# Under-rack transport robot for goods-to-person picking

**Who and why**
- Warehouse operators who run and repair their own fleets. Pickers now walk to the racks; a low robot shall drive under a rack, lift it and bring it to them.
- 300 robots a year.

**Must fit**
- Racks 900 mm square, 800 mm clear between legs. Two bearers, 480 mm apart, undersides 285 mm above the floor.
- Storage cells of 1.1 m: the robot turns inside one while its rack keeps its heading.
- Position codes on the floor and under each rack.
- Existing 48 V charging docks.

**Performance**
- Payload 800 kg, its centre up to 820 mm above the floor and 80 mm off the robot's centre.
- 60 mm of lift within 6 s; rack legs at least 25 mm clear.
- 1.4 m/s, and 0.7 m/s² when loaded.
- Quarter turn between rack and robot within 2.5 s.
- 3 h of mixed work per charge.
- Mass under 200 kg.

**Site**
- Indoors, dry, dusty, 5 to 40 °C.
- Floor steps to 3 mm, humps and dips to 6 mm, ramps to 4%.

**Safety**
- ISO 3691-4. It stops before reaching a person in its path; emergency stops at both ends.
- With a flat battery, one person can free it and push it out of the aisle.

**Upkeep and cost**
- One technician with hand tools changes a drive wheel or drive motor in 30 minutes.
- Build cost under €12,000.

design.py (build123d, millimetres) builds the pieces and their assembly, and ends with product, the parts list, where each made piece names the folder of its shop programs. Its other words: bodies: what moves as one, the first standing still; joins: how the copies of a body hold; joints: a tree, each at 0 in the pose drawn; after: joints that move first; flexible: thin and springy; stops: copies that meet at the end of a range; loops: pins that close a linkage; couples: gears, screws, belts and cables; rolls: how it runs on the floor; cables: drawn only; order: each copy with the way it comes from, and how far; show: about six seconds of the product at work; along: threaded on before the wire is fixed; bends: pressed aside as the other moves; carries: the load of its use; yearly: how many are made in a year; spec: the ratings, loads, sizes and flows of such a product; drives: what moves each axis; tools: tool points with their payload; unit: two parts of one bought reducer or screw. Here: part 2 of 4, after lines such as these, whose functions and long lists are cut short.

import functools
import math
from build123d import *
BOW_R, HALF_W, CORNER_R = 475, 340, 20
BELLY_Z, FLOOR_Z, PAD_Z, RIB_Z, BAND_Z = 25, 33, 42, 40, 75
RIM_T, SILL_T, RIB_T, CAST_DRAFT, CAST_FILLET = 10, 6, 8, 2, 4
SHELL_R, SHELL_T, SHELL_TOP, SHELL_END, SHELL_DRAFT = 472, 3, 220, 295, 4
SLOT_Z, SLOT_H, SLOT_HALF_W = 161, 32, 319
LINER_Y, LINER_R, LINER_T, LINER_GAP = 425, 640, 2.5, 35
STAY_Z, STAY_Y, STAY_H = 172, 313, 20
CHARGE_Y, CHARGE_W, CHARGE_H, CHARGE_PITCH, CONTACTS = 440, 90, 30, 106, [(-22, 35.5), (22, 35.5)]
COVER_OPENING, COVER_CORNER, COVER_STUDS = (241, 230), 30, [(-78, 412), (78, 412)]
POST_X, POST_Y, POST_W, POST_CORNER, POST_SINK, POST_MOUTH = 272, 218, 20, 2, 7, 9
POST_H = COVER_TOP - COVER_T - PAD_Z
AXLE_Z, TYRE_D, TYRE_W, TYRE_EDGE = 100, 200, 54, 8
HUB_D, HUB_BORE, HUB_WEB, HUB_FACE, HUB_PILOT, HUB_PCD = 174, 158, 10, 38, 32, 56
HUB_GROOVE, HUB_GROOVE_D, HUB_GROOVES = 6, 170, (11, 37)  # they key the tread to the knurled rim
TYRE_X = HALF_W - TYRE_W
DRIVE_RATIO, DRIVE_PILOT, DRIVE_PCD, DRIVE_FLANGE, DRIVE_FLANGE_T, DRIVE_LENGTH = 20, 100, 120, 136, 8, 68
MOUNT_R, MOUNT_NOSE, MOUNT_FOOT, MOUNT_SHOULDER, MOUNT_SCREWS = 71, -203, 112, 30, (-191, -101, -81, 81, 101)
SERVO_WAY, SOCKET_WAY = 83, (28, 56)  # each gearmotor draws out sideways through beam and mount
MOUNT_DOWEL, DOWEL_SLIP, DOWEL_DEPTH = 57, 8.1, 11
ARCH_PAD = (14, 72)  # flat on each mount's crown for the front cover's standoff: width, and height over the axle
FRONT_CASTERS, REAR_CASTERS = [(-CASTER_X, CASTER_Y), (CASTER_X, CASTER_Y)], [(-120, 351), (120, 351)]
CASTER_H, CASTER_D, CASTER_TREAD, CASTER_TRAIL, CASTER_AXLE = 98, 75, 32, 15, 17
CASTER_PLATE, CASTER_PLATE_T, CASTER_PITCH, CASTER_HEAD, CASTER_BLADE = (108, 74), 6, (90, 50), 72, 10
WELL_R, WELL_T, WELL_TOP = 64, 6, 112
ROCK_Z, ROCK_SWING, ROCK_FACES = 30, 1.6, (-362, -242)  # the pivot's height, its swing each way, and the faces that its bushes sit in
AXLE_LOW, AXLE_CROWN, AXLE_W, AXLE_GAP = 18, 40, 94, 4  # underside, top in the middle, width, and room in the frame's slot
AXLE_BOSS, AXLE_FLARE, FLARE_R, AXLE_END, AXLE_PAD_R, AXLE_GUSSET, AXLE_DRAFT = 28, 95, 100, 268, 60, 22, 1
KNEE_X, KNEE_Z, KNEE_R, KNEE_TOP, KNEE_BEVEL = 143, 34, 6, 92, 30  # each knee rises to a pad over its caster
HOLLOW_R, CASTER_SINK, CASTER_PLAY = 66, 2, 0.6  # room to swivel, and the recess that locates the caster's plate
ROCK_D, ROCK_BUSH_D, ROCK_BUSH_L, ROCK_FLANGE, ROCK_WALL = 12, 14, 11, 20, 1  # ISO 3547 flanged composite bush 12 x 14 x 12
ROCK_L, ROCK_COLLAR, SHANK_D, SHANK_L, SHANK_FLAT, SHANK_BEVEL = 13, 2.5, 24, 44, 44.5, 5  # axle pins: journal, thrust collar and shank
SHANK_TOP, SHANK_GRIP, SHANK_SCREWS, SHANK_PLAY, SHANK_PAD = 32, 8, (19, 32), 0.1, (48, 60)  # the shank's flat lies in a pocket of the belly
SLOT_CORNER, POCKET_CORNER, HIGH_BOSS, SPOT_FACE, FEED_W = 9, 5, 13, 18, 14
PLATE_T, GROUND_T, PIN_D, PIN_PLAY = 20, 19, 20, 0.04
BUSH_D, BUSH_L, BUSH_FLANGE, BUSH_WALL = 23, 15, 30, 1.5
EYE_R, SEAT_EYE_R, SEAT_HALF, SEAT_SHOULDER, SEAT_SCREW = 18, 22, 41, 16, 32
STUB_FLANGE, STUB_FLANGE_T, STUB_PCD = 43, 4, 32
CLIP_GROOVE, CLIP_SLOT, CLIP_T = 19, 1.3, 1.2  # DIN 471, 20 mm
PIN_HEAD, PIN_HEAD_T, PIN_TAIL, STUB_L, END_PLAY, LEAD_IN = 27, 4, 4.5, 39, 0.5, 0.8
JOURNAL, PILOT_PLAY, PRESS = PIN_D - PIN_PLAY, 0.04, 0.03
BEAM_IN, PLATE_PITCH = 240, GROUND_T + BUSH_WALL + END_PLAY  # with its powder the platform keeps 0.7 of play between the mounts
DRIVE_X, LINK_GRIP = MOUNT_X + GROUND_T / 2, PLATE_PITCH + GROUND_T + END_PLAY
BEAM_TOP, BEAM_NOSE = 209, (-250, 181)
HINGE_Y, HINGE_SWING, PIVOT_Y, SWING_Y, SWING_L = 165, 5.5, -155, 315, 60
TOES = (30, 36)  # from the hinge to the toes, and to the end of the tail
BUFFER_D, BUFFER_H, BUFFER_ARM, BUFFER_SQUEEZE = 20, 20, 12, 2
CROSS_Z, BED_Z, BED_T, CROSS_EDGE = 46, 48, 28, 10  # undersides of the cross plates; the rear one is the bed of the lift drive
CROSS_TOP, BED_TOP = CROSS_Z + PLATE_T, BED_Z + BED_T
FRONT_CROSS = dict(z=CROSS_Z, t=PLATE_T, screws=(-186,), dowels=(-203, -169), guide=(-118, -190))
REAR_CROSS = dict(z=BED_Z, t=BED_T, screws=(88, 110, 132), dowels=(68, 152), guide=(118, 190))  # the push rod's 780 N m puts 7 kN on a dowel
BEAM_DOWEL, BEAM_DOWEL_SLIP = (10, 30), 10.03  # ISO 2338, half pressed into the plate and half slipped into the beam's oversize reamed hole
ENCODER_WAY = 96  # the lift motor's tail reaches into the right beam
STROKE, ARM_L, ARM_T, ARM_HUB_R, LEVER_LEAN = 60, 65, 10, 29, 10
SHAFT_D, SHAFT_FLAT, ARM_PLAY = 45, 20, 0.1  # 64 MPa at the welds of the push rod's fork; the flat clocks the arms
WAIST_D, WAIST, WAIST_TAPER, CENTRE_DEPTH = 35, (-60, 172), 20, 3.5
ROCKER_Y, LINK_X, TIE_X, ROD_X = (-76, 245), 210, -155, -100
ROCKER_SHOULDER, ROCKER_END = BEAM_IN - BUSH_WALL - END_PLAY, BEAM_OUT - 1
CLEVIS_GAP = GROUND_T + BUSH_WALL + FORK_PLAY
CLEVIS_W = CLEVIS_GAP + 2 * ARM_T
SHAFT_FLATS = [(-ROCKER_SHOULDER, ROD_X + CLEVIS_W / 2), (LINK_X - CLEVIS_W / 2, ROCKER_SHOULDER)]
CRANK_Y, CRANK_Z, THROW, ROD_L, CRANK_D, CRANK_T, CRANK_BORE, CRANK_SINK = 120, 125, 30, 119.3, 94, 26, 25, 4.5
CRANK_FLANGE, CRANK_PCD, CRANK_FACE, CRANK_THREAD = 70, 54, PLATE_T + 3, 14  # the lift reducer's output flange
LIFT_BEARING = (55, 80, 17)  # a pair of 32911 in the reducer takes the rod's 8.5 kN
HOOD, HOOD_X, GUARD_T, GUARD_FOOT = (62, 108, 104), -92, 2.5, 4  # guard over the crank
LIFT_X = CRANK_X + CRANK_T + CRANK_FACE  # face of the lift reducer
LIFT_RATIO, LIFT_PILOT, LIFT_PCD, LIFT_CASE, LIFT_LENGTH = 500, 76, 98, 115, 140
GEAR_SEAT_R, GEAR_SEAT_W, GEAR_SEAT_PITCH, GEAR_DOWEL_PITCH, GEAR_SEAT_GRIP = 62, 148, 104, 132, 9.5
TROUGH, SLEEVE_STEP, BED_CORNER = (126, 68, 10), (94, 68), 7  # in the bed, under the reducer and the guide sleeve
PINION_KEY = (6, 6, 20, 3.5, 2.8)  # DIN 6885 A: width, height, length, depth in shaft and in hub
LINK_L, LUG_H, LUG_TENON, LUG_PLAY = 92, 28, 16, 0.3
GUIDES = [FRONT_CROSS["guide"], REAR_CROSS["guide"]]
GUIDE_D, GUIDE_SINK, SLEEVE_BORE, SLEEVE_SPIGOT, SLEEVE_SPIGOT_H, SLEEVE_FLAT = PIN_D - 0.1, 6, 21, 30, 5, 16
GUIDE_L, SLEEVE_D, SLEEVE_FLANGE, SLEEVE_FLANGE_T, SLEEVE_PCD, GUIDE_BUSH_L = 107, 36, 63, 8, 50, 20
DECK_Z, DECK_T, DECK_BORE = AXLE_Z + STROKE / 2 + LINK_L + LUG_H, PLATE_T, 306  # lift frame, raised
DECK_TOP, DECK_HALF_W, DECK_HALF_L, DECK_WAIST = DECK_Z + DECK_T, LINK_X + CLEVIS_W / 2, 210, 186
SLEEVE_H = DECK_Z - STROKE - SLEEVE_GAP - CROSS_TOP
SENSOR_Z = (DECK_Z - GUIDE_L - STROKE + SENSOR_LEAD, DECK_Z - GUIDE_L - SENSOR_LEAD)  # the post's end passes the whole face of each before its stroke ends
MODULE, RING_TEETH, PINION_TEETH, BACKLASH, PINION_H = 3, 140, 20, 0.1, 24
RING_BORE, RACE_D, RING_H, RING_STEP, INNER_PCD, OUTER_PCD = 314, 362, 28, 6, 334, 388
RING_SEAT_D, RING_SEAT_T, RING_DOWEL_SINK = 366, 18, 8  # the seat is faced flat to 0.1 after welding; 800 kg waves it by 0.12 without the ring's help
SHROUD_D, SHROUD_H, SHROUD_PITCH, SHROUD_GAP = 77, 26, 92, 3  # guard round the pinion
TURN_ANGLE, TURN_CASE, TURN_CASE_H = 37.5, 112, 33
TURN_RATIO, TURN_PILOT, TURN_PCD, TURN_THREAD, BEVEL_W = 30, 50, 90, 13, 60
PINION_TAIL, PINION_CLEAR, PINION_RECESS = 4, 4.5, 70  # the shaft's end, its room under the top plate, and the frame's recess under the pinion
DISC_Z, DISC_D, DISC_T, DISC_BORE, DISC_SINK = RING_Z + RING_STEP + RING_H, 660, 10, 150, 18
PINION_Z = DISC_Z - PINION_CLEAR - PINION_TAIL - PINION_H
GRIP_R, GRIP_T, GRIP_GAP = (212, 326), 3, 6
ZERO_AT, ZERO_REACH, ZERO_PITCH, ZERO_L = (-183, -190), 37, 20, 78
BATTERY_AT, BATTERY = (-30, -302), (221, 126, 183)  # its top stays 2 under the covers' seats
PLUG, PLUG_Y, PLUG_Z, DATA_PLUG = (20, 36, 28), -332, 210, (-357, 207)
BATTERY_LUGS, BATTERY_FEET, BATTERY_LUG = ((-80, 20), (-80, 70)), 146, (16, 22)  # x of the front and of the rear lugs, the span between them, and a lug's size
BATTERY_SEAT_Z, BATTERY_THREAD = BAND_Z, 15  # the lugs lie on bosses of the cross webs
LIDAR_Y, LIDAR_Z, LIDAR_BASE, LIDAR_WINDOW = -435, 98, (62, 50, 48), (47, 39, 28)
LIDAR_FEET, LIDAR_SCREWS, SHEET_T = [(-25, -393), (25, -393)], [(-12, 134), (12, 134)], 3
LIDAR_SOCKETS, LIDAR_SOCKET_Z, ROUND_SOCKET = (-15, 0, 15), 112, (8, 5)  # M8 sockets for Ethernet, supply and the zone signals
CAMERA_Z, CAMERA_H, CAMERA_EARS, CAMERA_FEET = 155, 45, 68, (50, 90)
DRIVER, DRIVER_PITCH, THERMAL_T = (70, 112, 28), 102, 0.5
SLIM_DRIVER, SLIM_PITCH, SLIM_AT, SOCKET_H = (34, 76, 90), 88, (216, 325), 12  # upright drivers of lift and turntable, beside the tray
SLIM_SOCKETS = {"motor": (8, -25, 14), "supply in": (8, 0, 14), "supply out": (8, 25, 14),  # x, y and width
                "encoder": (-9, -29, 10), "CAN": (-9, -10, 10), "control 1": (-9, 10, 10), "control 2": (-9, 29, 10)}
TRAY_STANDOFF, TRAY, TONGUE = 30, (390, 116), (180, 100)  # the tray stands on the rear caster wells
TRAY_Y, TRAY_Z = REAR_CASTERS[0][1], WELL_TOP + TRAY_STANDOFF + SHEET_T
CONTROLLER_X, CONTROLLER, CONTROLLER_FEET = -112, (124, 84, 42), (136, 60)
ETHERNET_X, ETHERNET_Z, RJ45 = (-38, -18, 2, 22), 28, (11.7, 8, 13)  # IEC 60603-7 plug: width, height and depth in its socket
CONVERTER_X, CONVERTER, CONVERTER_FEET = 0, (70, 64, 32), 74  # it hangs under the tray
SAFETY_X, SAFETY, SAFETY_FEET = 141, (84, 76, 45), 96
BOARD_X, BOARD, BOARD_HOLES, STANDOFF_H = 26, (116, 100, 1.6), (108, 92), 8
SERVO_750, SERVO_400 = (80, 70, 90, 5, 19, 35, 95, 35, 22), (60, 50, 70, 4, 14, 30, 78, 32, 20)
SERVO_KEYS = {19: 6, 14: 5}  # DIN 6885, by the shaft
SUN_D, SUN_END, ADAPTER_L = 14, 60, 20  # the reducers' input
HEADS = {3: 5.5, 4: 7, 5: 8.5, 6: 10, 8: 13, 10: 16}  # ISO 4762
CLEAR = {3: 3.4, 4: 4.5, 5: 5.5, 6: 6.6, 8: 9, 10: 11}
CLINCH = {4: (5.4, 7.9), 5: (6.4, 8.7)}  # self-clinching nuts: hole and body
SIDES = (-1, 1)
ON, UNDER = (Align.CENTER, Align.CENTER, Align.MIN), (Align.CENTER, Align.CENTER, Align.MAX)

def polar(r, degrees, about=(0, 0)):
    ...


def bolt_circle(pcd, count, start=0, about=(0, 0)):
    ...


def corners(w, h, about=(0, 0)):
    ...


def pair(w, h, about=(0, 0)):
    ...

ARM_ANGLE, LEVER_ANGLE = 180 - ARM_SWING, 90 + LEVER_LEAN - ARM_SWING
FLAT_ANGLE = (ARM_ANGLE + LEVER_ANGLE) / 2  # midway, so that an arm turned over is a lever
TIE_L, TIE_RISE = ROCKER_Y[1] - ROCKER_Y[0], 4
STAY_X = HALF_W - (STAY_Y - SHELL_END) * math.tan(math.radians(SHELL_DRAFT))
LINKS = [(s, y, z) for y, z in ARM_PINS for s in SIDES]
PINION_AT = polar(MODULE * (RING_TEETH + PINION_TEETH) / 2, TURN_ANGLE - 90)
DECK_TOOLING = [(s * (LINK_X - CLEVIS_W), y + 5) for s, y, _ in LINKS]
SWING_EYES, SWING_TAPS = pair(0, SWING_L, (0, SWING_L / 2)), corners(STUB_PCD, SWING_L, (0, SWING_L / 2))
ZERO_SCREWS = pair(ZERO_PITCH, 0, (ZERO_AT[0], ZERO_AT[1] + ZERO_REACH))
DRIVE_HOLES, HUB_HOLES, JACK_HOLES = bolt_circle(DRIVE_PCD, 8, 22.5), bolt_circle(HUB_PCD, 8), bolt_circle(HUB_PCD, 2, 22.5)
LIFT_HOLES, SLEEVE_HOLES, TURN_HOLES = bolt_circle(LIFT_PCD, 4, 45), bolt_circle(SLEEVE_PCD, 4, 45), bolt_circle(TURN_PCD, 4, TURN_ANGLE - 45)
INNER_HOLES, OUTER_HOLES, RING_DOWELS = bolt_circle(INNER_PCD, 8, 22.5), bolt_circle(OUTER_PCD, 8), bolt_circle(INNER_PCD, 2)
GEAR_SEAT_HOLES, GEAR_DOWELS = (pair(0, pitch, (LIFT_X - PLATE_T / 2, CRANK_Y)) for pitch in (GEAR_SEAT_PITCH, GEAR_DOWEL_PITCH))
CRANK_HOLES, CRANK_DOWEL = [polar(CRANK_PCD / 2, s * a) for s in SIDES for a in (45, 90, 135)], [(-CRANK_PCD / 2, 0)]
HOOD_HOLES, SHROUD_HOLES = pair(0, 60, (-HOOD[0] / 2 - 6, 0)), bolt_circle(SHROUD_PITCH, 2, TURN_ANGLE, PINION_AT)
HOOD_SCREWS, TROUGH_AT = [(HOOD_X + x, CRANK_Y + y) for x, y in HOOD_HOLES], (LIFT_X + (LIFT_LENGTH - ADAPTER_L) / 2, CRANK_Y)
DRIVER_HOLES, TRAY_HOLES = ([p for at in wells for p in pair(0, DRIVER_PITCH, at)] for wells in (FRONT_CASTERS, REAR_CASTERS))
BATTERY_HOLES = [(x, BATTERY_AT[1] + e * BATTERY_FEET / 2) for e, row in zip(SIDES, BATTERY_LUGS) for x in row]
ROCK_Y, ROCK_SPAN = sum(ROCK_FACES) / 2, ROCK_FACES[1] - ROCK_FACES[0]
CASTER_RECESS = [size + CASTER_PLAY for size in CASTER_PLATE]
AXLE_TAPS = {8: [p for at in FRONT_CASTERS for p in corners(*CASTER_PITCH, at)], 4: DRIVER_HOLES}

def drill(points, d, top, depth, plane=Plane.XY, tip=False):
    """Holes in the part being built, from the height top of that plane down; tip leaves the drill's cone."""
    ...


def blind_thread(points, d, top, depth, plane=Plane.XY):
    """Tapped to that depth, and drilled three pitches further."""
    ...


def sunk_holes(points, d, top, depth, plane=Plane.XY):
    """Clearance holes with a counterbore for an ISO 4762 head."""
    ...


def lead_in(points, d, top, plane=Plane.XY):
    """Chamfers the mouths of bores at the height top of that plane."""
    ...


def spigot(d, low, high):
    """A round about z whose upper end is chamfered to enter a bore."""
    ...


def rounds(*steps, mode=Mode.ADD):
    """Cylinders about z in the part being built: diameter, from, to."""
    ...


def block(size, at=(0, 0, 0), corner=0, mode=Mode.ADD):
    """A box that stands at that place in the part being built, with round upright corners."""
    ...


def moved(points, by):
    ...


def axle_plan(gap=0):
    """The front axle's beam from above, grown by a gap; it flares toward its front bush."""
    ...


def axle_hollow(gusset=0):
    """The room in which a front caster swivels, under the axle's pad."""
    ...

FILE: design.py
def axle_body(stock=0):
    """Beam, knees and pads; stock raises what is milled."""
    top, under = WELL_TOP + stock, CASTER_H - CASTER_SINK
    knee = KNEE_X + (KNEE_TOP - KNEE_Z) * math.tan(math.radians(CAST_DRAFT))
    dip = [(AXLE_BOSS / 2, AXLE_CROWN), (KNEE_X, KNEE_Z), (knee, KNEE_TOP), (knee + (top - KNEE_TOP) * math.tan(math.radians(KNEE_BEVEL)), top)]
    with BuildPart() as body:
        extrude(Plane.XY.offset(AXLE_LOW) * axle_plan(), top - AXLE_LOW, taper=AXLE_DRAFT)
        with BuildSketch(Plane.XZ) as room:
            Polygon(*dip, *[(-x, z) for x, z in dip[::-1]], align=None)
            fillet(room.vertices().group_by(Axis.Y)[0], KNEE_R)
        extrude(amount=BOW_R, mode=Mode.SUBTRACT)
        with Locations(*[(*p, AXLE_LOW) for p in FRONT_CASTERS]):
            add(axle_hollow(AXLE_GUSSET), mode=Mode.SUBTRACT)
        with Locations(*[(*p, under) for p in FRONT_CASTERS]):
            Cone(AXLE_PAD_R, AXLE_PAD_R - (top - under) * math.tan(math.radians(AXLE_DRAFT)), top - under, align=ON)
    return body.part


def make_front_axle():
    with BuildPart() as axle:
        add(axle_body())
        block((AXLE_BOSS, ROCK_SPAN, AXLE_CROWN - AXLE_LOW), (0, ROCK_Y, AXLE_LOW))
        block((2 * AXLE_END, 2 * BOW_R, WELL_TOP), mode=Mode.INTERSECT)  # these ends meet the frame's ledges
        for p in FRONT_CASTERS:
            block((*CASTER_RECESS, CASTER_H), (*p, 0), SLOT_CORNER, Mode.SUBTRACT)
        for d, places in AXLE_TAPS.items():
            drill(places, d, WELL_TOP, WELL_TOP - CASTER_H + CASTER_SINK)
        for e, y in zip(SIDES, ROCK_FACES):
            face = Plane((0, y, ROCK_Z), z_dir=(0, e, 0))
            drill([(0, 0)], ROCK_BUSH_D, 0, ROCK_L, face, tip=True)
            lead_in([(0, 0)], ROCK_BUSH_D, 0, face)
    return axle.part


def make_axle_pin():  # the journal points along +z; the axle's load presses the shank's flat, on +y, against the frame
    seat = SHANK_TOP - ROCK_Z
    with BuildPart() as pin:
        rounds((SHANK_D, -SHANK_L, 0), (ROCK_FLANGE, 0, ROCK_COLLAR))
        chamfer(pin.edges().sort_by(Axis.Z)[0], SHANK_BEVEL)
        spigot(ROCK_D - PIN_PLAY, ROCK_COLLAR, ROCK_COLLAR + ROCK_L)
        block((SHANK_D, SHANK_D, SHANK_FLAT), (0, seat + SHANK_D / 2, -SHANK_L), mode=Mode.SUBTRACT)
        for d, below in ((CLEAR[5], 0), (HEADS[5] + 1.5, SHANK_GRIP)):
            drill([(-along, 0) for along in SHANK_SCREWS], d, seat - below, SHANK_D, Plane.ZX)
    return pin.part


# ---------------------------------------------------------------- drive units and chassis hinge
def servo_way():
    with BuildSketch() as way:
        RectangleRounded(SERVO_WAY, SERVO_WAY, 8)
        RectangleRounded(*SOCKET_WAY, 3, align=(Align.CENTER, Align.MIN))
    return way.sketch


def make_drive_mount():
    """Carries the gearmotor. Its nose holds the platform's pivot, its tail is one half of the chassis hinge, and its two toes land flat at the ends of the swing. All of it"""
    foot, shoulder, swing = PAD_Z - AXLE_Z, PAD_Z + MOUNT_SHOULDER - AXLE_Z, math.radians(HINGE_SWING)
    toes = [(y, foot / math.cos(swing) + abs(y - HINGE_Y) * math.tan(swing)) for y in (MOUNT_FOOT, HINGE_Y, HINGE_Y + TOES[1])]
    with BuildPart() as mount:
        with BuildSketch():
            Polygon((MOUNT_NOSE, foot), (MOUNT_FOOT, foot), *toes, (HINGE_Y + TOES[1], shoulder), polar(SEAT_EYE_R, 24, (HINGE_Y, 0)), polar(SEAT_EYE_R, 140, (HINGE_Y, 0)),
                    (MOUNT_FOOT, shoulder), (-MOUNT_FOOT, shoulder), polar(SEAT_EYE_R, 32, (PIVOT_Y, 0)), (PIVOT_Y - SEAT_EYE_R, 0), (PIVOT_Y - SEAT_EYE_R, shoulder),
                    (MOUNT_NOSE, shoulder), align=None)
            Circle(MOUNT_R)
            Rectangle(*ARCH_PAD, align=(Align.CENTER, Align.MIN))
            with Locations((PIVOT_Y, 0), (HINGE_Y, 0)):
                Circle(SEAT_EYE_R)
            with Locations((HINGE_Y, foot)):
                RectangleRounded(2 * TOES[0], 2 * (BUFFER_H - BUFFER_SQUEEZE), 4, mode=Mode.SUBTRACT)
            add(servo_way(), mode=Mode.SUBTRACT)
        extrude(amount=GROUND_T / 2, both=True)
        drill([(0, 0)], DRIVE_PILOT, GROUND_T / 2, GROUND_T)
        for face in (Plane.XY, Plane.YX):
            lead_in([(0, 0)], DRIVE_PILOT, GROUND_T / 2, face)
        drill([(HINGE_Y, 0)], BUSH_D, GROUND_T / 2, GROUND_T)
        drill([(PIVOT_Y, 0)], PIN_D, GROUND_T / 2, GROUND_T)
        drill(pair(STUB_PCD, 0, (PIVOT_Y, 0)), 5, GROUND_T / 2, GROUND_T)
        drill(DRIVE_HOLES, 8, GROUND_T / 2, GROUND_T)
        drill([(0, 0)], 5, ARCH_PAD[1], 20, Plane.ZX)  # for the front cover's standoff
        drill([(y, 0) for y in MOUNT_SCREWS], CLEAR[10], -foot, MOUNT_SHOULDER, Plane.XZ)
        drill(pair(2 * MOUNT_DOWEL, 0), DOWEL_SLIP, -foot, DOWEL_DEPTH, Plane.XZ, tip=True)
    return mount.part


def hub_rim():
    with BuildPart() as rim:
        rounds((HUB_D, 0, TYRE_W))
        rounds(*[(HUB_D, z, z + HUB_GROOVE) for z in HUB_GROOVES], mode=Mode.SUBTRACT)
        rounds((HUB_GROOVE_D, 0, TYRE_W))
    return rim.part


def make_wheel_hub():
    with BuildPart() as hub:
        add(hub_rim())
        rounds((HUB_BORE, 0, HUB_FACE), (HUB_PILOT, 0, TYRE_W), (HUB_BORE, HUB_FACE + HUB_WEB, TYRE_W), mode=Mode.SUBTRACT)
        chamfer(hub.edges().filter_by(GeomType.CIRCLE).group_by(SortBy.RADIUS)[0].sort_by(Axis.Z)[0], LEAD_IN)
        drill(HUB_HOLES, CLEAR[5], TYRE_W, TYRE_W)
        drill(JACK_HOLES, 6, TYRE_W, TYRE_W)
    return hub.part


def make_tyre():  # polyurethane rubber (AU) of 90 Shore A: 2.5 kN squeezes it by 0.9, 7% of its thickness
    with BuildPart() as tyre:
        rounds((TYRE_D, 0, TYRE_W))
        fillet(tyre.edges().filter_by(GeomType.CIRCLE), TYRE_EDGE)
        add(hub_rim(), mode=Mode.SUBTRACT)
    return tyre.part


def pedestal(bushed):
    foot = PAD_Z - AXLE_Z
    with BuildPart() as seat:
        with BuildSketch() as outline:
            Rectangle(2 * SEAT_EYE_R, -foot, align=(Align.CENTER, Align.MAX))
            with Locations((0, foot + SEAT_SHOULDER / 2)):
                Rectangle(2 * SEAT_HALF, SEAT_SHOULDER)
            fillet(outline.vertices().group_by(Axis.Y)[1], 2)
            Circle(SEAT_EYE_R)
        extrude(amount=GROUND_T / 2, both=True)
        drill([(0, 0)], BUSH_D if bushed else PIN_D, GROUND_T / 2, GROUND_T)
        if not bushed:
            drill(pair(STUB_PCD, 0), 5, GROUND_T / 2, GROUND_T)
        drill(pair(2 * SEAT_SCREW, 0), CLEAR[8], -foot, SEAT_SHOULDER, Plane.XZ)
    return seat.part


def make_pin_seat():
    return pedestal(False)


def make_link_seat():
    return pedestal(True)


def flanged_pin(length):
    with BuildPart() as pin:
        rounds((STUB_FLANGE, 0, STUB_FLANGE_T), (JOURNAL, -length, 0))
        chamfer(pin.edges().sort_by(Axis.Z)[0], LEAD_IN)
        drill(pair(STUB_PCD, 0), CLEAR[5], STUB_FLANGE_T, STUB_FLANGE_T)
    return pin.part


def make_stub_pin():
    return flanged_pin(STUB_L)


def make_link_pin():  # its circlip keeps the swing link on the beam
    with BuildPart() as pin:
        add(flanged_pin(LINK_GRIP + PIN_TAIL))
        clip_groove(-LINK_GRIP - CLIP_SLOT)
    return pin.part


def make_swing_link():  # both its pins point inward, into the beam's tail and the seat under it
    with BuildPart() as link:
        with BuildSketch():
            SlotCenterPoint((0, SWING_L / 2), (0, SWING_L), 2 * SEAT_EYE_R)
        extrude(amount=GROUND_T / 2, both=True)
        drill(SWING_EYES, PIN_D, GROUND_T / 2, GROUND_T)
        drill(SWING_TAPS, 5, GROUND_T / 2, GROUND_T)
    return link.part


# ---------------------------------------------------------------- lift platform
BEAM_BORES = [(PIVOT_Y, AXLE_Z), (SWING_Y, AXLE_Z + SWING_L), *[(y, AXLE_Z) for y in ROCKER_Y]]
BEAM_SCREWS, BEAM_DOWELS = ([(y, cross["z"] + cross["t"] / 2) for cross in (FRONT_CROSS, REAR_CROSS) for y in cross[kind]] for kind in ("screws", "dowels"))
BEAM_TOOLING = [(-190, 100), (-65, 175), (55, 180), (205, 90), (275, 160)]
BEAM_WINDOWS = [[(-196, 130), (-92, 130), (-92, 180), (-196, 167)], [(190, 130), (246, 130), (246, 168), (190, 173)]]
CROSS_THREAD, GEAR_SEAT_THREAD, GUIDE_THREAD, POST_THREAD, HOOD_THREAD = 21, 18, 17, 14, 10  # depths of blind threads


def side_beam(s):
    """Arches over a drive reducer, and its tail reaches over a link seat."""
    chin, heel, tail, tail_z = -214, ROCKER_Y[1] + 24, SWING_Y + SEAT_EYE_R, AXLE_Z + SWING_L
    with BuildPart() as beam:
        with BuildSketch() as outline:
            Polygon((chin, CROSS_Z), (PIVOT_Y, CROSS_Z), (-110, BED_TOP), (0, BED_TOP), (0, BED_Z), (HINGE_Y, BED_Z), (heel, 80), (heel, 132), (tail, tail_z - EYE_R), (tail, tail_z + SEAT_EYE_R),
                    (20, BEAM_TOP), (-20, BEAM_TOP), BEAM_NOSE, (BEAM_NOSE[0], 156), (chin, 120), align=None)
            for window in BEAM_WINDOWS:
                Polygon(*window, align=None, mode=Mode.SUBTRACT)
            fillet(outline.vertices(), 8)
            RectangleRounded(DRIVE_PILOT, 2 * (AXLE_Z + SOCKET_WAY[1]), 30, mode=Mode.SUBTRACT)
            with Locations((CRANK_Y, CRANK_Z)):
                Circle(ENCODER_WAY / 2, mode=Mode.SUBTRACT)
        extrude(amount=GROUND_T / 2, both=True)
        drill(BEAM_BORES, BUSH_D, GROUND_T / 2, GROUND_T)
        drill(BEAM_DOWELS, BEAM_DOWEL_SLIP, GROUND_T / 2, GROUND_T)
        drill(BEAM_TOOLING, CLEAR[6], GROUND_T / 2, GROUND_T)
        sunk_holes(BEAM_SCREWS, 8, GROUND_T / 2, GROUND_T)
        if s < 0:
            mirror(about=Plane.XY, mode=Mode.REPLACE)
    return beam.part


def make_left_beam():
    return side_beam(-1)


def make_right_beam():
    return side_beam(1)


def cross_plate(cross):
    """Dowelled and screwed between the beams, with a bored seat for a guide sleeve. All of it"""
    t, guide, (front, rear) = cross["t"], cross["guide"], cross["dowels"]
    with BuildPart() as plate:
        with BuildSketch() as outline:
            with Locations((0, (front + rear) / 2)):
                Rectangle(2 * BEAM_IN, rear - front + 2 * CROSS_EDGE)
            with Locations(guide):
                Circle(SLEEVE_FLANGE / 2 + 1)
            if cross is REAR_CROSS:
                with Locations(guide):
                    Rectangle(SLEEVE_FLANGE + 2, guide[1] - rear, align=(Align.CENTER, Align.MAX))
                with Locations((LIFT_X + 4, CRANK_Y)):
                    Rectangle(2 * PLATE_T, GEAR_SEAT_W + 6, align=(Align.MAX, Align.CENTER))
            fillet(outline.vertices().filter_by(lambda v: abs(v.X) < BEAM_IN - 1 and abs(v.Y - guide[1]) > 1), BED_CORNER)
        extrude(amount=t)
        drill([guide], SLEEVE_SPIGOT, t, t)
        lead_in([guide], SLEEVE_SPIGOT, CROSS_TOP - cross["z"])
        drill(moved(SLEEVE_HOLES, guide), 6, t, t)
        for s in SIDES:
            end = Plane((0, 0, 0), (0, s, 0), (s, 0, 0))
            blind_thread([(s * y, t / 2) for y in cross["screws"]], 8, BEAM_IN, CROSS_THREAD, end)
            drill([(s * y, t / 2) for y in cross["dowels"]], BEAM_DOWEL[0], BEAM_IN, BEAM_DOWEL[1] / 2, end, tip=True)
        if cross is REAR_CROSS:
            block((*SLEEVE_STEP, t), (*guide, CROSS_TOP - BED_Z), BED_CORNER, Mode.SUBTRACT)
            block(TROUGH, (*TROUGH_AT, t - TROUGH[2]), BED_CORNER, Mode.SUBTRACT)
            drill(GEAR_SEAT_HOLES, CLEAR[10], t, t)
            drill(GEAR_SEAT_HOLES, HEADS[10] + 1.5, t - GEAR_SEAT_GRIP, t)
            drill(GEAR_DOWELS, 8, t, DOWEL_DEPTH, tip=True)
            blind_thread(HOOD_SCREWS, 4, t, HOOD_THREAD)
    return plate.part


def make_front_cross_plate():
    return cross_plate(FRONT_CROSS)


def make_rear_cross_plate():
    return cross_plate(REAR_CROSS)


def make_gear_seat():
    foot = CRANK_Z - BED_TOP
    with BuildPart() as seat:
        with BuildSketch():
            Circle(GEAR_SEAT_R)
            split(bisect_by=Plane.ZX)
            Polygon((-GEAR_SEAT_W / 2, -foot), (GEAR_SEAT_W / 2, -foot), (GEAR_SEAT_W / 2, SEAT_SHOULDER - foot), polar(GEAR_SEAT_R, 16), polar(GEAR_SEAT_R, 164),
                    (-GEAR_SEAT_W / 2, SEAT_SHOULDER - foot), align=None)
        extrude(amount=PLATE_T / 2, both=True)
        drill([(0, 0)], LIFT_PILOT, PLATE_T / 2, PLATE_T)
        lead_in([(0, 0)], LIFT_PILOT, PLATE_T / 2, Plane.YX)
        sunk_holes(LIFT_HOLES, 10, PLATE_T / 2, PLATE_T)
        blind_thread(pair(GEAR_SEAT_PITCH, 0), 10, foot, GEAR_SEAT_THREAD, Plane.XZ)
        drill(pair(GEAR_DOWEL_PITCH, 0), DOWEL_SLIP, foot, DOWEL_DEPTH, Plane.XZ, tip=True)
    return seat.part


def make_crank_guard():  # open to the rear for the rod
    with BuildPart() as hood:
        block(HOOD)
        fillet(hood.edges().filter_by(Axis.X).group_by(Axis.Z)[-1].sort_by(Axis.Y)[0], 40)
        offset(amount=-GUARD_T, openings=[hood.faces().sort_by(axis)[k] for axis, k in ((Axis.X, -1), (Axis.Y, -1), (Axis.Z, 0))])
        block((12, 76, GUARD_FOOT), (HOOD_HOLES[0][0], 0, 0))
        drill(HOOD_HOLES, CLEAR[4], GUARD_FOOT, GUARD_FOOT)
    return hood.part

def make_guide_sleeve():  # the crank's dead centres end the stroke; the sleeve's top catches the lift frame if a link fails
    with BuildPart() as sleeve:
        rounds((SLEEVE_SPIGOT - PILOT_PLAY, -SLEEVE_SPIGOT_H, 0), (SLEEVE_FLANGE, 0, SLEEVE_FLANGE_T), (SLEEVE_D, 0, SLEEVE_H))
        chamfer(sleeve.edges().sort_by(Axis.Z)[0], LEAD_IN)
        rounds((SLEEVE_BORE, -SLEEVE_SPIGOT_H, SLEEVE_H), (BUSH_D, SLEEVE_H - 2 * GUIDE_BUSH_L - 1, SLEEVE_H), mode=Mode.SUBTRACT)
        chamfer(sleeve.edges().group_by(Axis.Z)[-1], LEAD_IN)
        drill(SLEEVE_HOLES, CLEAR[6], SLEEVE_FLANGE_T, SLEEVE_FLANGE_T)
        block((SLEEVE_D, SLEEVE_D, SLEEVE_H), (SLEEVE_FLAT + SLEEVE_D / 2, 0, SLEEVE_FLANGE_T + 1), mode=Mode.SUBTRACT)  # flat for the sensors' nuts
        drill([(0, z - CROSS_TOP) for z in SENSOR_Z], 8, SLEEVE_D / 2, SLEEVE_D / 2, Plane.YZ)  # M8 x 1 for the sensors that watch the post's end
    return sleeve.part


# ---------------------------------------------------------------- lift linkage
def keyway(bore, key, length):
    """Broached along -x of a hub that stands on z = 0."""
    block((bore / 2 + key[4], key[0], length), (-(bore / 2 + key[4]) / 2, 0, 0), mode=Mode.SUBTRACT)


def clip_groove(z):
    """For a DIN 471 circlip that lies from z upward."""
    rounds((PIN_D + 1, z, z + CLIP_SLOT), mode=Mode.SUBTRACT)
    rounds((CLIP_GROOVE, z, z + CLIP_SLOT))


def make_crank():  # six M8 and a dowel on the reducer's flange carry the lift's torque
    with BuildPart() as crank:
        rounds((CRANK_D, 0, CRANK_T))
        drill([(0, 0)], CRANK_BORE, CRANK_T, CRANK_T)
        lead_in([(0, 0)], CRANK_BORE, 0, Plane.YX)
        drill([(THROW, 0)], PIN_D, CRANK_T, CRANK_T)
        drill([(THROW, 0)], PIN_HEAD + 1, CRANK_SINK, CRANK_SINK)
        sunk_holes(CRANK_HOLES, 8, CRANK_T, CRANK_T)
        drill(CRANK_DOWEL, 8, CRANK_T, CRANK_T)
    return crank.part


def make_crank_pin():  # pressed in from behind up to its head, which the reducer's flange then covers
    seat = CRANK_SINK - CRANK_T
    with BuildPart() as pin:
        rounds((PIN_HEAD, seat - PIN_HEAD_T, seat), (PIN_D + PRESS, seat, -1), (JOURNAL, -1, CLEVIS_GAP + PIN_TAIL))
        chamfer(pin.edges().sort_by(Axis.Z)[-1], LEAD_IN)
        clip_groove(CLEVIS_GAP)
    return pin.part


def make_clevis_pin():
    with BuildPart() as pin:
        rounds((PIN_HEAD, -PIN_HEAD_T, 0), (JOURNAL, 0, CLEVIS_W + PIN_TAIL))
        chamfer(pin.edges().sort_by(Axis.Z)[-1], LEAD_IN)
        clip_groove(CLEVIS_W + END_PLAY)
    return pin.part


def make_rocker_shaft():  # a comb in the welding fixture spaces the arms along the flats
    with BuildPart() as shaft:
        rounds((SHAFT_D, -ROCKER_SHOULDER, ROCKER_SHOULDER), (JOURNAL, -ROCKER_END, ROCKER_END))
        chamfer([shaft.edges().sort_by(Axis.Z)[k] for k in (0, -1)], LEAD_IN)
        with BuildSketch(Plane.XZ):
            Polygon((SHAFT_D / 2, WAIST[0]), (SHAFT_D / 2, WAIST[1]), (WAIST_D / 2, WAIST[1] - WAIST_TAPER), (WAIST_D / 2, WAIST[0] + WAIST_TAPER), align=None)
        revolve(axis=Axis.Z, mode=Mode.SUBTRACT)
        with Locations(Plane.XY.offset(ROCKER_END), Plane.YX.offset(ROCKER_END)):  # 60 degree centres, on which the journals are ground after welding
            Cone(0, CENTRE_DEPTH * math.tan(math.radians(30)), CENTRE_DEPTH, align=UNDER, mode=Mode.SUBTRACT)
        for low, high in SHAFT_FLATS:
            block((SHAFT_D, SHAFT_D, high - low), (SHAFT_FLAT + SHAFT_D / 2, 0, low), mode=Mode.SUBTRACT)
    return shaft.part


def make_rocker_arm():
    lean = math.degrees(math.acos((ARM_HUB_R - EYE_R) / ARM_L))
    with BuildPart() as arm:
        with BuildSketch():
            Polygon(polar(ARM_HUB_R, lean), polar(ARM_HUB_R, -lean), polar(EYE_R, -lean, (ARM_L, 0)), polar(EYE_R, lean, (ARM_L, 0)), align=None)
            Circle(ARM_HUB_R)
            with Locations((ARM_L, 0)):
                Circle(EYE_R)
        extrude(amount=ARM_T / 2, both=True)
        with BuildSketch(Plane.XY.rotated((0, 0, FLAT_ANGLE - LEVER_ANGLE))):
            Circle(SHAFT_D / 2 + ARM_PLAY)
            split(bisect_by=Plane.YZ.offset(SHAFT_FLAT + ARM_PLAY), keep=Keep.BOTTOM)
        extrude(amount=ARM_T, both=True, mode=Mode.SUBTRACT)
        drill([(ARM_L, 0)], PIN_D, ARM_T / 2, ARM_T)
    return arm.part


def two_eyed_bar(length, waist, rise=0):
    with BuildPart() as bar:
        with BuildSketch() as outline:
            with Locations((0, rise)):
                Rectangle(length, waist, align=(Align.MIN, Align.CENTER))
            with Locations((0, 0), (length, 0)):
                Circle(EYE_R)
            fillet(outline.vertices().filter_by(lambda v: abs(abs(v.Y - rise) - waist / 2) < 0.01), 12)
        extrude(amount=GROUND_T / 2, both=True)
        drill([(0, 0), (length, 0)], BUSH_D, GROUND_T / 2, GROUND_T)
    return bar.part


def make_lift_link():
    return two_eyed_bar(LINK_L, 16)


def make_tie_rod():  # its waist is raised to clear the left drive motor when the hinge drops
    return two_eyed_bar(TIE_L, 15, TIE_RISE)


def make_push_rod():
    return two_eyed_bar(ROD_L, 22)


# ---------------------------------------------------------------- lift frame and turntable
DECK_TAPS = {8: INNER_HOLES, 5: ZERO_SCREWS, 4: SHROUD_HOLES}
DECK_HOLES, DECK_SUNK = GUIDES + DECK_TOOLING, moved(TURN_HOLES, PINION_AT)


def make_lift_frame():  # its waist evens out the sag round the ring
    flank = [(DECK_HALF_W, -157), (DECK_HALF_W, -111), (DECK_WAIST, -70), (DECK_WAIST, 120), (DECK_HALF_W, 164), (DECK_HALF_W, DECK_HALF_L)]
    with BuildPart() as frame:
        with BuildSketch() as outline:
            Polygon((-158, -168), (-134, -DECK_HALF_L), (170, -DECK_HALF_L), *flank, *[(-x, y) for x, y in flank[::-1]], align=None)
            fillet(outline.vertices(), 4)
            with Locations(PINION_AT):
                Circle(TURN_CASE / 2)
            with Locations(*[(s * LINK_X, y) for s, y, _ in LINKS]):  # each slot takes the tenons of a pair of lugs
                Rectangle(CLEVIS_W + LUG_PLAY, LUG_TENON + LUG_PLAY, mode=Mode.SUBTRACT)
            Circle(DECK_BORE / 2, mode=Mode.SUBTRACT)
        extrude(amount=DECK_T)
        drill([(0, 0)], RING_SEAT_D, DECK_T, DECK_T - RING_SEAT_T)
        drill([PINION_AT], PINION_RECESS, DECK_T, DECK_T - RING_SEAT_T)
        for d, places in {**DECK_TAPS, CLEAR[8]: DECK_HOLES, TURN_PILOT: [PINION_AT]}.items():
            drill(places, d, DECK_T, DECK_T)
        sunk_holes(DECK_SUNK, 6, DECK_T, DECK_T)
        drill(RING_DOWELS, 8, RING_SEAT_T, RING_DOWEL_SINK, tip=True)
        drill(GUIDES, PIN_D, GUIDE_SINK, GUIDE_SINK)
    return frame.part


def make_lug():
    with BuildPart() as lug:
        with BuildSketch():
            Circle(EYE_R)
            Rectangle(2 * EYE_R, LUG_H, align=(Align.CENTER, Align.MIN))
            Rectangle(LUG_TENON, LUG_H + DECK_T - 3, align=(Align.CENTER, Align.MIN))
        extrude(amount=ARM_T / 2, both=True)
        drill([(0, 0)], PIN_D, ARM_T / 2, ARM_T)
    return lug.part


def make_guide_post():
    with BuildPart() as post:
        rounds((GUIDE_D, -GUIDE_L, 0), (JOURNAL, 0, GUIDE_SINK))
        chamfer([post.edges().sort_by(Axis.Z)[k] for k in (0, -1)], LEAD_IN)
        blind_thread([(0, 0)], 8, GUIDE_SINK, GUIDE_THREAD)
    return post.part


def gear_outline(teeth):
    """Involute teeth of 20 degrees, the first along +x."""
    pitch, pressure = MODULE * teeth / 2, math.radians(20)
    base, root, tip = pitch * math.cos(pressure), pitch - 1.25 * MODULE, pitch + MODULE
    involute = lambda a: math.tan(a) - a
    half = lambda r: math.degrees((math.pi * MODULE / 2 - BACKLASH) / (2 * pitch) + involute(pressure) - involute(math.acos(min(base / r, 1))))
    start = max(base, root)
    edges = []
    for k in range(teeth):
        a = 360 * k / teeth
        for s in SIDES:
            edges.append(Edge.make_three_point_arc(*[polar(r, a + s * half(r)) for r in (start, (start + tip) / 2, tip)]))
            if start > root:
                edges.append(Edge.make_line(*[polar(r, a + s * half(r)) for r in (root, start)]))
        edges.append(Edge.make_three_point_arc(*[polar(tip, a + s * half(tip)) for s in (-1, 0, 1)]))
        edges.append(Edge.make_line(polar(root, a + half(root)), polar(root, a + 360 / teeth - half(root))))
    return Face(Wire(edges))


def make_pinion():
    with BuildPart() as pinion:
        extrude(gear_outline(PINION_TEETH), PINION_H, dir=(0, 0, 1))
        rounds((PIN_D, 0, PINION_H), mode=Mode.SUBTRACT)
        lead_in([(0, 0)], PIN_D, 0, Plane.YX)
        keyway(PIN_D, PINION_KEY, PINION_H)
    return pinion.part


def make_pinion_guard():  # shuts both nips of the mesh
    with BuildPart() as shroud:
        rounds((SHROUD_D, 0, SHROUD_H))
        block((13, SHROUD_PITCH + 13, GUARD_FOOT), corner=6)
        rounds((SHROUD_D - 2 * GUARD_T, 0, SHROUD_H), mode=Mode.SUBTRACT)
        drill([(-math.hypot(*PINION_AT), 0)], MODULE * (RING_TEETH + 2) + 2 * SHROUD_GAP, SHROUD_H, SHROUD_H)
        drill(pair(0, SHROUD_PITCH), CLEAR[4], GUARD_FOOT, GUARD_FOOT)
    return shroud.part


def make_top_plate():
    with BuildPart() as plate:
        rounds((DISC_D, 0, DISC_T))
        rounds((DISC_BORE, 0, DISC_T), mode=Mode.SUBTRACT)
        with Locations(*[(*p, DISC_T) for p in OUTER_HOLES]):
            CounterSinkHole(CLEAR[8] / 2, DISC_SINK / 2, counter_sink_angle=90)  # ISO 10642 M8
        drill([ZERO_AT], 6, DISC_T, DISC_T)  # a steel screw here marks the turntable's zero
    return plate.part


def make_grip_pad():
    with BuildPart() as pad:
        with BuildSketch() as outline:
            Circle(GRIP_R[1])
            Circle(GRIP_R[0], mode=Mode.SUBTRACT)
            with Locations((GRIP_GAP / 2, GRIP_GAP / 2)):
                Rectangle(DISC_D, DISC_D, align=Align.MIN, mode=Mode.INTERSECT)
            fillet(outline.vertices(), 6)
        extrude(amount=GRIP_T)
    return pad.part


# ---------------------------------------------------------------- posts and brackets
def make_cover_post():
    with BuildPart() as post:
        block((POST_W, POST_W, POST_H), corner=POST_CORNER)
        blind_thread([(0, 0)], 5, POST_H, POST_THREAD)
        with Locations((0, 0, POST_H)):
            Cone(0, POST_MOUTH / 2, POST_MOUTH / 2, align=UNDER, mode=Mode.SUBTRACT)  # the countersink leads the cover's screw in
        blind_thread([(0, 0)], 6, 0, POST_THREAD, Plane.YX)
        drill([(0, STAY_Z - PAD_Z)], 4, POST_W / 2, POST_W, Plane.YZ)
    return post.part


# Middle lines of the bent pieces, which lie in XZ
LIDAR_BACK = LIDAR_Y + LIDAR_BASE[1] / 2
LIDAR_LINE = [(LIDAR_BACK + SHEET_T / 2, SLOT_Z + SLOT_H / 2), (LIDAR_BACK + SHEET_T / 2, PAD_Z + SHEET_T / 2), (LIDAR_FEET[0][1] + 9, PAD_Z + SHEET_T / 2)]
STAY_HOLE = polar(SHELL_T + SHEET_T / 2, 180 + SHELL_DRAFT, (STAY_X, STAY_Y))
STAY_LINE = [*[(POST_X + x, POST_Y + (POST_W + SHEET_T) / 2) for x in (-9, 23)], *[polar(r, 90 + SHELL_DRAFT, STAY_HOLE) for r in (-10, 8)]]
STAY_EYE = Plane(Pos(STAY_HOLE[0], 0, STAY_HOLE[1]) * Rot(0, -90 - SHELL_DRAFT, 0))


def bent_strip(line, width):
    """Sheet along a middle line, with an inside radius of one thickness."""
    with BuildPart() as strip:
        with BuildSketch(Plane.XZ):
            with BuildLine():
                FilletPolyline(*line, radius=1.5 * SHEET_T)
            trace(line_width=SHEET_T)
        extrude(amount=width / 2, both=True)
    return strip.part


def make_camera_plate():
    with BuildPart() as plate:
        block((CAMERA_EARS + 14, CAMERA_FEET[1] + 14, SHEET_T), corner=20)
        drill(corners(*CAMERA_FEET), CLEAR[5], SHEET_T, SHEET_T)
        drill(pair(CAMERA_EARS, 0), CLEAR[4], SHEET_T, SHEET_T)
    return plate.part


def make_lidar_bracket():
    with BuildPart() as bracket:
        add(bent_strip(LIDAR_LINE, 2 * LINER_GAP - 2))
        drill([(y, x) for x, y in LIDAR_FEET], CLEAR[5], PAD_Z + SHEET_T, SHEET_T)
        drill(LIDAR_SCREWS, CLEAR[4] + 0.5, LIDAR_BACK + SHEET_T, SHEET_T, Plane.YZ)  # with play to level the scan plane
        with BuildSketch(Plane.YZ.offset(LIDAR_BACK)):
            SlotCenterPoint((0, LIDAR_SOCKET_Z), (LIDAR_SOCKETS[-1], LIDAR_SOCKET_Z), 2 * ROUND_SOCKET[0])
        extrude(amount=SHEET_T, mode=Mode.SUBTRACT)
    return bracket.part


def make_shell_stay():
    with BuildPart() as stay:
        add(bent_strip(STAY_LINE, STAY_H))
        drill([(POST_X, 0)], CLEAR[4] + 0.5, POST_Y + POST_W, POST_W)
        drill([(0, 0)], CLINCH[4][0], SHEET_T, 2 * SHEET_T, STAY_EYE)
    return stay.part


CONTROLLER_HOLES = corners(*CONTROLLER_FEET, (CONTROLLER_X, TRAY_Y)) + pair(SAFETY_FEET, 0, (SAFETY_X, TRAY_Y))
CONVERTER_HOLES = pair(0, CONVERTER_FEET, (CONVERTER_X, TRAY_Y))
STANDOFFS, CHARGE_HOLES = corners(*BOARD_HOLES, (BOARD_X, TRAY_Y)), pair(CHARGE_PITCH, 0, (0, CHARGE_Y))
TRAY_NUTS = {CLINCH[4][0]: CONTROLLER_HOLES + CONVERTER_HOLES, CLINCH[5][0]: CHARGE_HOLES + COVER_STUDS}


def make_tray():
    with BuildPart() as tray:
        block((*TRAY, SHEET_T), (0, TRAY_Y, 0), 12)
        block((*TONGUE, SHEET_T), (0, CHARGE_Y + 13 - TONGUE[1] / 2, 0), 12)
        for d, places in {3: STANDOFFS, CLEAR[5]: TRAY_HOLES, **TRAY_NUTS}.items():
            drill(places, d, SHEET_T, SHEET_T)
    return tray.part


def make_sensor_bracket():
    with BuildPart() as bracket:
        block((ZERO_PITCH + 16, ZERO_REACH + 22, SHEET_T), (0, ZERO_REACH / 2 - 2, 0), 6)
        drill([(0, 0)], 12.4, SHEET_T, SHEET_T)
        drill(pair(ZERO_PITCH, 0, (0, ZERO_REACH)), CLEAR[5], SHEET_T, SHEET_T)
    return bracket.part


def make_stop_board():
    with BuildPart() as board:
        block(BOARD)
        drill(corners(*BOARD_HOLES), 3.2, BOARD[2], BOARD[2])
    return board.part


# ---------------------------------------------------------------- servo motors: the face at z = 0, the shaft toward +z
def servo_holes(size):
    return bolt_circle(size[2], 4, 45)


def make_servo_case(size):
    square, pilot, _, screw, shaft, _, length, _, _ = size
    with BuildPart() as case:
        block((square, square, length), (0, 0, -length), square / 10)
        with Locations(*corners(square, square)):
            block((square * 0.34, square * 0.34, length - 8), (0, 0, -length), 5, Mode.SUBTRACT)  # room for the screws' heads
        rounds((pilot - 0.03, 0, 3))
        block((24, 13, 20), (0, square / 2 + 6.5, 3 - length), 2)  # keyed socket for power and brake
        rounds((square - 12, 12 - length, -12), (square / 2, -length, 0), (shaft + 2, 0, 3), mode=Mode.SUBTRACT)
        drill(servo_holes(size), CLEAR[screw], 0, 8)
    return case.part


def make_servo_stator(size):
    square, length = size[0], size[6]
    with BuildPart() as stator:
        rounds((square - 12, 24 - length, -24), (square - 18, 15 - length, -15))  # lamination stack and end windings
        rounds((0.55 * square, -length, 0), mode=Mode.SUBTRACT)
    return stator.part


def make_servo_rotor(size):
    square, _, _, _, shaft, reach, length, brake, _ = size
    with BuildPart() as rotor:
        rounds((shaft, -length - brake - 6, reach), (0.55 * square - 1, 24 - length, -24), (shaft + 5, 11 - length, -11), (0.7 * square, -length - 8, -length - 4))  # shaft, magnets, shoulders, brake disc
        block((shaft / 2 + 2, SERVO_KEYS[shaft], reach - 13), (-shaft / 4 - 1, 0, 10))
    return rotor.part


def make_servo_brake(size):
    square, _, _, _, shaft, _, length, brake, _ = size
    with BuildPart() as housing:
        rounds((square - 8, -length - brake, -length))
        rounds((0.7 * square + 3, -length - 8.3, -length), (shaft + 3, -length - brake, -length), mode=Mode.SUBTRACT)
    return housing.part


def make_servo_encoder(size):
    square, end = size[0], -sum(size[6:])
    with BuildPart() as encoder:
        rounds((square - 14, end, end + size[8]))
        fillet(encoder.edges().sort_by(Axis.Z)[0], 3)
        block((14, 16, 7), (0, square / 2 - 3, end + size[8] - 7.5))  # keyed socket
        rounds((square - 22, end + size[8] - 7, end + size[8]), mode=Mode.SUBTRACT)
    return encoder.part


@functools.cache
def make_ring(bore, outside, width):
    """Bearings, seals, washers and plain bushes."""
    with BuildPart() as ring:
        rounds((outside, 0, width))
        rounds((bore, 0, width), mode=Mode.SUBTRACT)
        chamfer(ring.edges().filter_by(GeomType.CIRCLE), 0.3)
    return ring.part


# ---------------------------------------------------------------- planetary reducers: the mounting face at z = 0, the output toward +z
def motor_adapter(size):
    """The flange that takes a servo's face at z = 0."""
    square, pilot, pcd, screw, shaft = size[:5]
    with BuildPart() as adapter:
        block((square, square, ADAPTER_L))
        rounds((pcd + 9.5, 0, ADAPTER_L), mode=Mode.INTERSECT)
        rounds((pilot, 0, 4), (shaft + 13.1, 0, ADAPTER_L), mode=Mode.SUBTRACT)
        drill(servo_holes(size), screw, 12, 12)
    return adapter.part


def make_reducer_input(size):
    """Keyed hub and sun gear, in the servo's frame."""
    shaft, reach = size[4:6]
    with BuildPart() as sun:
        rounds((shaft + 13, 6, reach + 2), (SUN_D, reach, SUN_END))
        rounds((shaft, 0, reach), mode=Mode.SUBTRACT)
        block((shaft / 2 + 2.4, SERVO_KEYS[shaft], reach), (-shaft / 4 - 1.2, 0, 0), mode=Mode.SUBTRACT)
    return sun.part


def planets(d, low, high):
    with PolarLocations((SUN_D + d) / 2 + 0.5, 3):
        rounds((d, low, high))
    rounds((8, high - 2.9, high))  # thrust button for the sun


def make_drive_reducer():
    with BuildPart() as case:
        rounds((DRIVE_FLANGE, 0, DRIVE_FLANGE_T), (DRIVE_PILOT - PILOT_PLAY, -PLATE_T, 38))
        chamfer(case.edges().sort_by(Axis.Z)[0], LEAD_IN)
        rounds((90, ADAPTER_L - DRIVE_LENGTH, 0))
        rounds((90, 3, 38), (76, -30, 3), (36, -DRIVE_LENGTH, 0), mode=Mode.SUBTRACT)
        add(Pos(0, 0, -DRIVE_LENGTH) * motor_adapter(SERVO_750))
        drill(DRIVE_HOLES, CLEAR[8], DRIVE_FLANGE_T, DRIVE_FLANGE_T)
    return case.part


OUTPUT_FACE = TYRE_X + HUB_FACE - DRIVE_X


def make_drive_output():
    with BuildPart() as output:
        rounds((72, -5, 2.5), (60, 0, 31), (72, 31, OUTPUT_FACE), (HUB_PILOT - 0.04, OUTPUT_FACE, OUTPUT_FACE + 8))
        planets(29, -28, -5)
        drill(HUB_HOLES, 5, OUTPUT_FACE, 12)
    return output.part


def key_seat(shaft, key, z):
    """Milled into the -x side of a shaft, about that height."""
    with BuildSketch(Plane.YZ.offset(key[3] - shaft / 2)) as slot:
        with Locations((0, z)):
            SlotOverall(key[2], key[0], rotation=90)
    extrude(slot.sketch, -key[1], mode=Mode.SUBTRACT)


def make_lift_reducer():
    with BuildPart() as case:
        rounds((LIFT_CASE, ADAPTER_L - LIFT_LENGTH, 0))
        chamfer(case.edges().filter_by(GeomType.CIRCLE), 1.5)
        spigot(LIFT_PILOT - PILOT_PLAY, 0, 18)
        rounds((CRANK_FLANGE + 0.5, -1, 18), (LIFT_BEARING[1], -37, -1), (96, -102, -37), (36, -LIFT_LENGTH, 0), mode=Mode.SUBTRACT)
        add(Pos(0, 0, -LIFT_LENGTH) * motor_adapter(SERVO_750))
        drill(LIFT_HOLES, 10, 0, 20)
    return case.part


def make_lift_output():
    with BuildPart() as output:
        rounds((90, -77, -37.2), (62, -38, -36), (LIFT_BEARING[0], -36, 0), (62, -1, 0), (CRANK_FLANGE, 0, CRANK_FACE))
        spigot(CRANK_BORE - PILOT_PLAY, CRANK_FACE, CRANK_FACE + 12)
        planets(39, -100, -77)
        drill(CRANK_HOLES, 8, CRANK_FACE, CRANK_THREAD)
        drill(CRANK_DOWEL, 8, CRANK_FACE, DOWEL_DEPTH)
    return output.part


BEVEL_Z = -TURN_CASE_H - BEVEL_W / 2
TURN_MOTOR = Plane((-BEVEL_W / 2 - ADAPTER_L, 0, BEVEL_Z), (0, 0, -1), (1, 0, 0))  # its sockets face the rear


def make_turn_reducer():
    with BuildPart() as case:
        rounds((TURN_CASE, -TURN_CASE_H, 0))
        chamfer(case.edges().sort_by(Axis.Z)[0], 1)
        spigot(TURN_PILOT - PILOT_PLAY, 0, 10)
        rounds((84, -TURN_CASE_H + 4, -14), (25.06, -TURN_CASE_H, 10), mode=Mode.SUBTRACT)
        drill(TURN_HOLES, 6, 0, TURN_THREAD)
    return case.part


def make_bevel_box():
    with BuildPart() as box:
        block((BEVEL_W, BEVEL_W, BEVEL_W), (0, 0, BEVEL_Z - BEVEL_W / 2))
        block((48, 48, BEVEL_W - 6), (0, 0, BEVEL_Z - BEVEL_W / 2 + 6), 6, Mode.SUBTRACT)
        drill([(0, 0)], 30, ADAPTER_L + 10, 10, TURN_MOTOR)
        with Locations(TURN_MOTOR):
            rounds((12, SUN_END + 0.1, ADAPTER_L + BEVEL_W))  # thrust bearing of the input
        add(TURN_MOTOR.location * motor_adapter(SERVO_400))
    return box.part


def make_turn_output():
    seat = PINION_Z - DECK_Z
    with BuildPart() as output:
        rounds((32, BEVEL_Z + SUN_D / 2 + 0.5, BEVEL_Z + 16), (25, BEVEL_Z + 16, seat), (80, 4.2 - TURN_CASE_H, -14.2))
        spigot(PIN_D - 0.02, seat, seat + PINION_H + PINION_TAIL)
        clip_groove(seat + PINION_H)
        key_seat(PIN_D, PINION_KEY, seat + PINION_H / 2)
    return output.part


def make_inner_ring():  # with the row of balls
    with BuildPart() as ring:
        rounds((RACE_D - 1, 0, RING_H))
        rounds((RING_BORE, 0, RING_H), mode=Mode.SUBTRACT)
        with Locations((0, 0, (RING_H + RING_STEP) / 2)):
            Torus(RACE_D / 2, 5)
        sunk_holes(INNER_HOLES, 8, RING_H, RING_H)
        drill(RING_DOWELS, 8.05, 12.5, 12.5)
    return ring.part


def make_ring_gear():
    with BuildPart() as ring:
        extrude(Rot(0, 0, TURN_ANGLE - 90) * gear_outline(RING_TEETH), RING_H, dir=(0, 0, 1))
        rounds((RACE_D + 1, 0, RING_H), mode=Mode.SUBTRACT)
        with Locations((0, 0, (RING_H - RING_STEP) / 2)):
            Torus(RACE_D / 2, 5.1, mode=Mode.SUBTRACT)
        drill(OUTER_HOLES, 8, RING_H, RING_H)
    return ring.part


# ---------------------------------------------------------------- twin-wheel casters, standing on z = 0
def make_caster_plate():
    with BuildPart() as plate:
        block((*CASTER_PLATE, CASTER_PLATE_T), (0, 0, CASTER_H - CASTER_PLATE_T), 10)
        rounds((CASTER_HEAD - 4, CASTER_H - 9, CASTER_H), (48, CASTER_H - 15, CASTER_H), (56, CASTER_H - 16, CASTER_H - 13))
        drill(corners(*CASTER_PITCH), CLEAR[8], CASTER_H, CASTER_PLATE_T)
    return plate.part


def make_caster_fork():
    axle, neck = (CASTER_TRAIL, CASTER_D / 2), CASTER_HEAD / 2 - 2
    with BuildPart() as fork:
        with BuildSketch(Plane.YZ):
            Polygon((-neck, CASTER_H - 19), polar(CASTER_AXLE, 225, axle), polar(CASTER_AXLE, 0, axle), (neck, CASTER_H - 19), align=None)
            with Locations(axle):
                Circle(CASTER_AXLE)
                Circle(CASTER_AXLE / 2 + 0.03, mode=Mode.SUBTRACT)
        extrude(amount=CASTER_BLADE / 2 - 0.1, both=True)
        rounds((CASTER_HEAD, CASTER_H - 21, CASTER_H - 9.05))
        rounds((48.1, CASTER_H - 15, CASTER_H), (56.1, CASTER_H - 16.1, CASTER_H - 12.9), mode=Mode.SUBTRACT)
    return fork.part


def make_caster_wheels():
    inner, outer = CASTER_BLADE / 2, CASTER_BLADE / 2 + CASTER_TREAD
    with BuildPart() as wheels:
        rounds((CASTER_D, -outer, -inner), (CASTER_D, inner, outer))
        fillet(wheels.edges().filter_by(GeomType.CIRCLE), 3)
        rounds((CASTER_AXLE, -inner, inner))
    return wheels.part


def make_limiter():
    with BuildPart() as buffer:
        rounds((BUFFER_D, 0, BUFFER_H), (6, -16, 0))
    return buffer.part


# ---------------------------------------------------------------- electrics
def make_battery():
    lugs, seat = moved(BATTERY_HOLES, (-BATTERY_AT[0], -BATTERY_AT[1])), BATTERY_SEAT_Z - PAD_Z
    with BuildPart() as battery:
        block(BATTERY, corner=3)
        fillet(battery.edges().group_by(Axis.Z)[-1], 1.5)
        block((100, 66, 1), (-15, 4, BATTERY[2] - 0.8), 3, Mode.SUBTRACT)  # recess for the rating plate
        for x, y in lugs:
            block((*BATTERY_LUG, SHEET_T), (x, y - math.copysign(4, y), seat), 4)
        block((16, 3.5, 3.5), (BATTERY[0] / 2, DATA_PLUG[0] - BATTERY_AT[1], DATA_PLUG[1] - PAD_Z - 1.75), mode=Mode.SUBTRACT)
        drill(lugs, CLEAR[6], seat + SHEET_T, SHEET_T)
    return battery.part


def make_battery_plug():
    with BuildPart() as plug:
        Box(*PLUG)
        fillet(plug.edges().filter_by(Axis.X), 2)
        with Locations(*[(0, -PLUG[1] / 2, z) for z in (-6, -2, 2, 6)]):
            Box(PLUG[0], 1.6, 1.2, mode=Mode.SUBTRACT)  # finger ribs
    return plug.part


def make_data_plug():
    with BuildPart() as plug:
        rounds((5, 0, 16), (7, 6, 12))
        block((3.5, 3.5, 8), (0, 0, -8))  # keyed nose
    return plug.part


def footed_box(size, holes, screw, sockets=()):
    """An electrical unit on a flange."""
    with BuildPart() as unit:
        block(size, corner=3)
        chamfer(unit.edges().group_by(Axis.Z)[-1], 1)
        block((max(size[0], 2 * holes[-1][0] + 2 * screw + 2), max(size[1], 2 * holes[-1][1] + 2 * screw + 2), SHEET_T), corner=3)
        for socket, at in sockets:
            block(socket, at)
        drill(holes, CLEAR[screw], SHEET_T, SHEET_T)
    return unit.part


def make_servo_driver():
    return footed_box((DRIVER[0], DRIVER[1] - 22, DRIVER[2]), pair(0, DRIVER_PITCH), 4, [((44, 14, 12), (0, y, DRIVER[2])) for y in (-24, 24)])

def make_slim_driver():  # a keyed socket on top for each lead
    return footed_box(SLIM_DRIVER, pair(0, SLIM_PITCH), 4, [((w, w, SOCKET_H), (x, y, SLIM_DRIVER[2])) for x, y, w in SLIM_SOCKETS.values()])


def make_thermal_pad(width, pitch):
    with BuildPart() as pad:
        block((width, pitch + 10, THERMAL_T), corner=3)
        drill(pair(0, pitch), CLEAR[4], THERMAL_T, THERMAL_T)
    return pad.part


ETHERNET = [Pos(x, CONTROLLER[1] / 2 + 4, ETHERNET_Z) * Rot(-90, 0, 0) for x in ETHERNET_X]  # the sockets face the rear, away from the levers
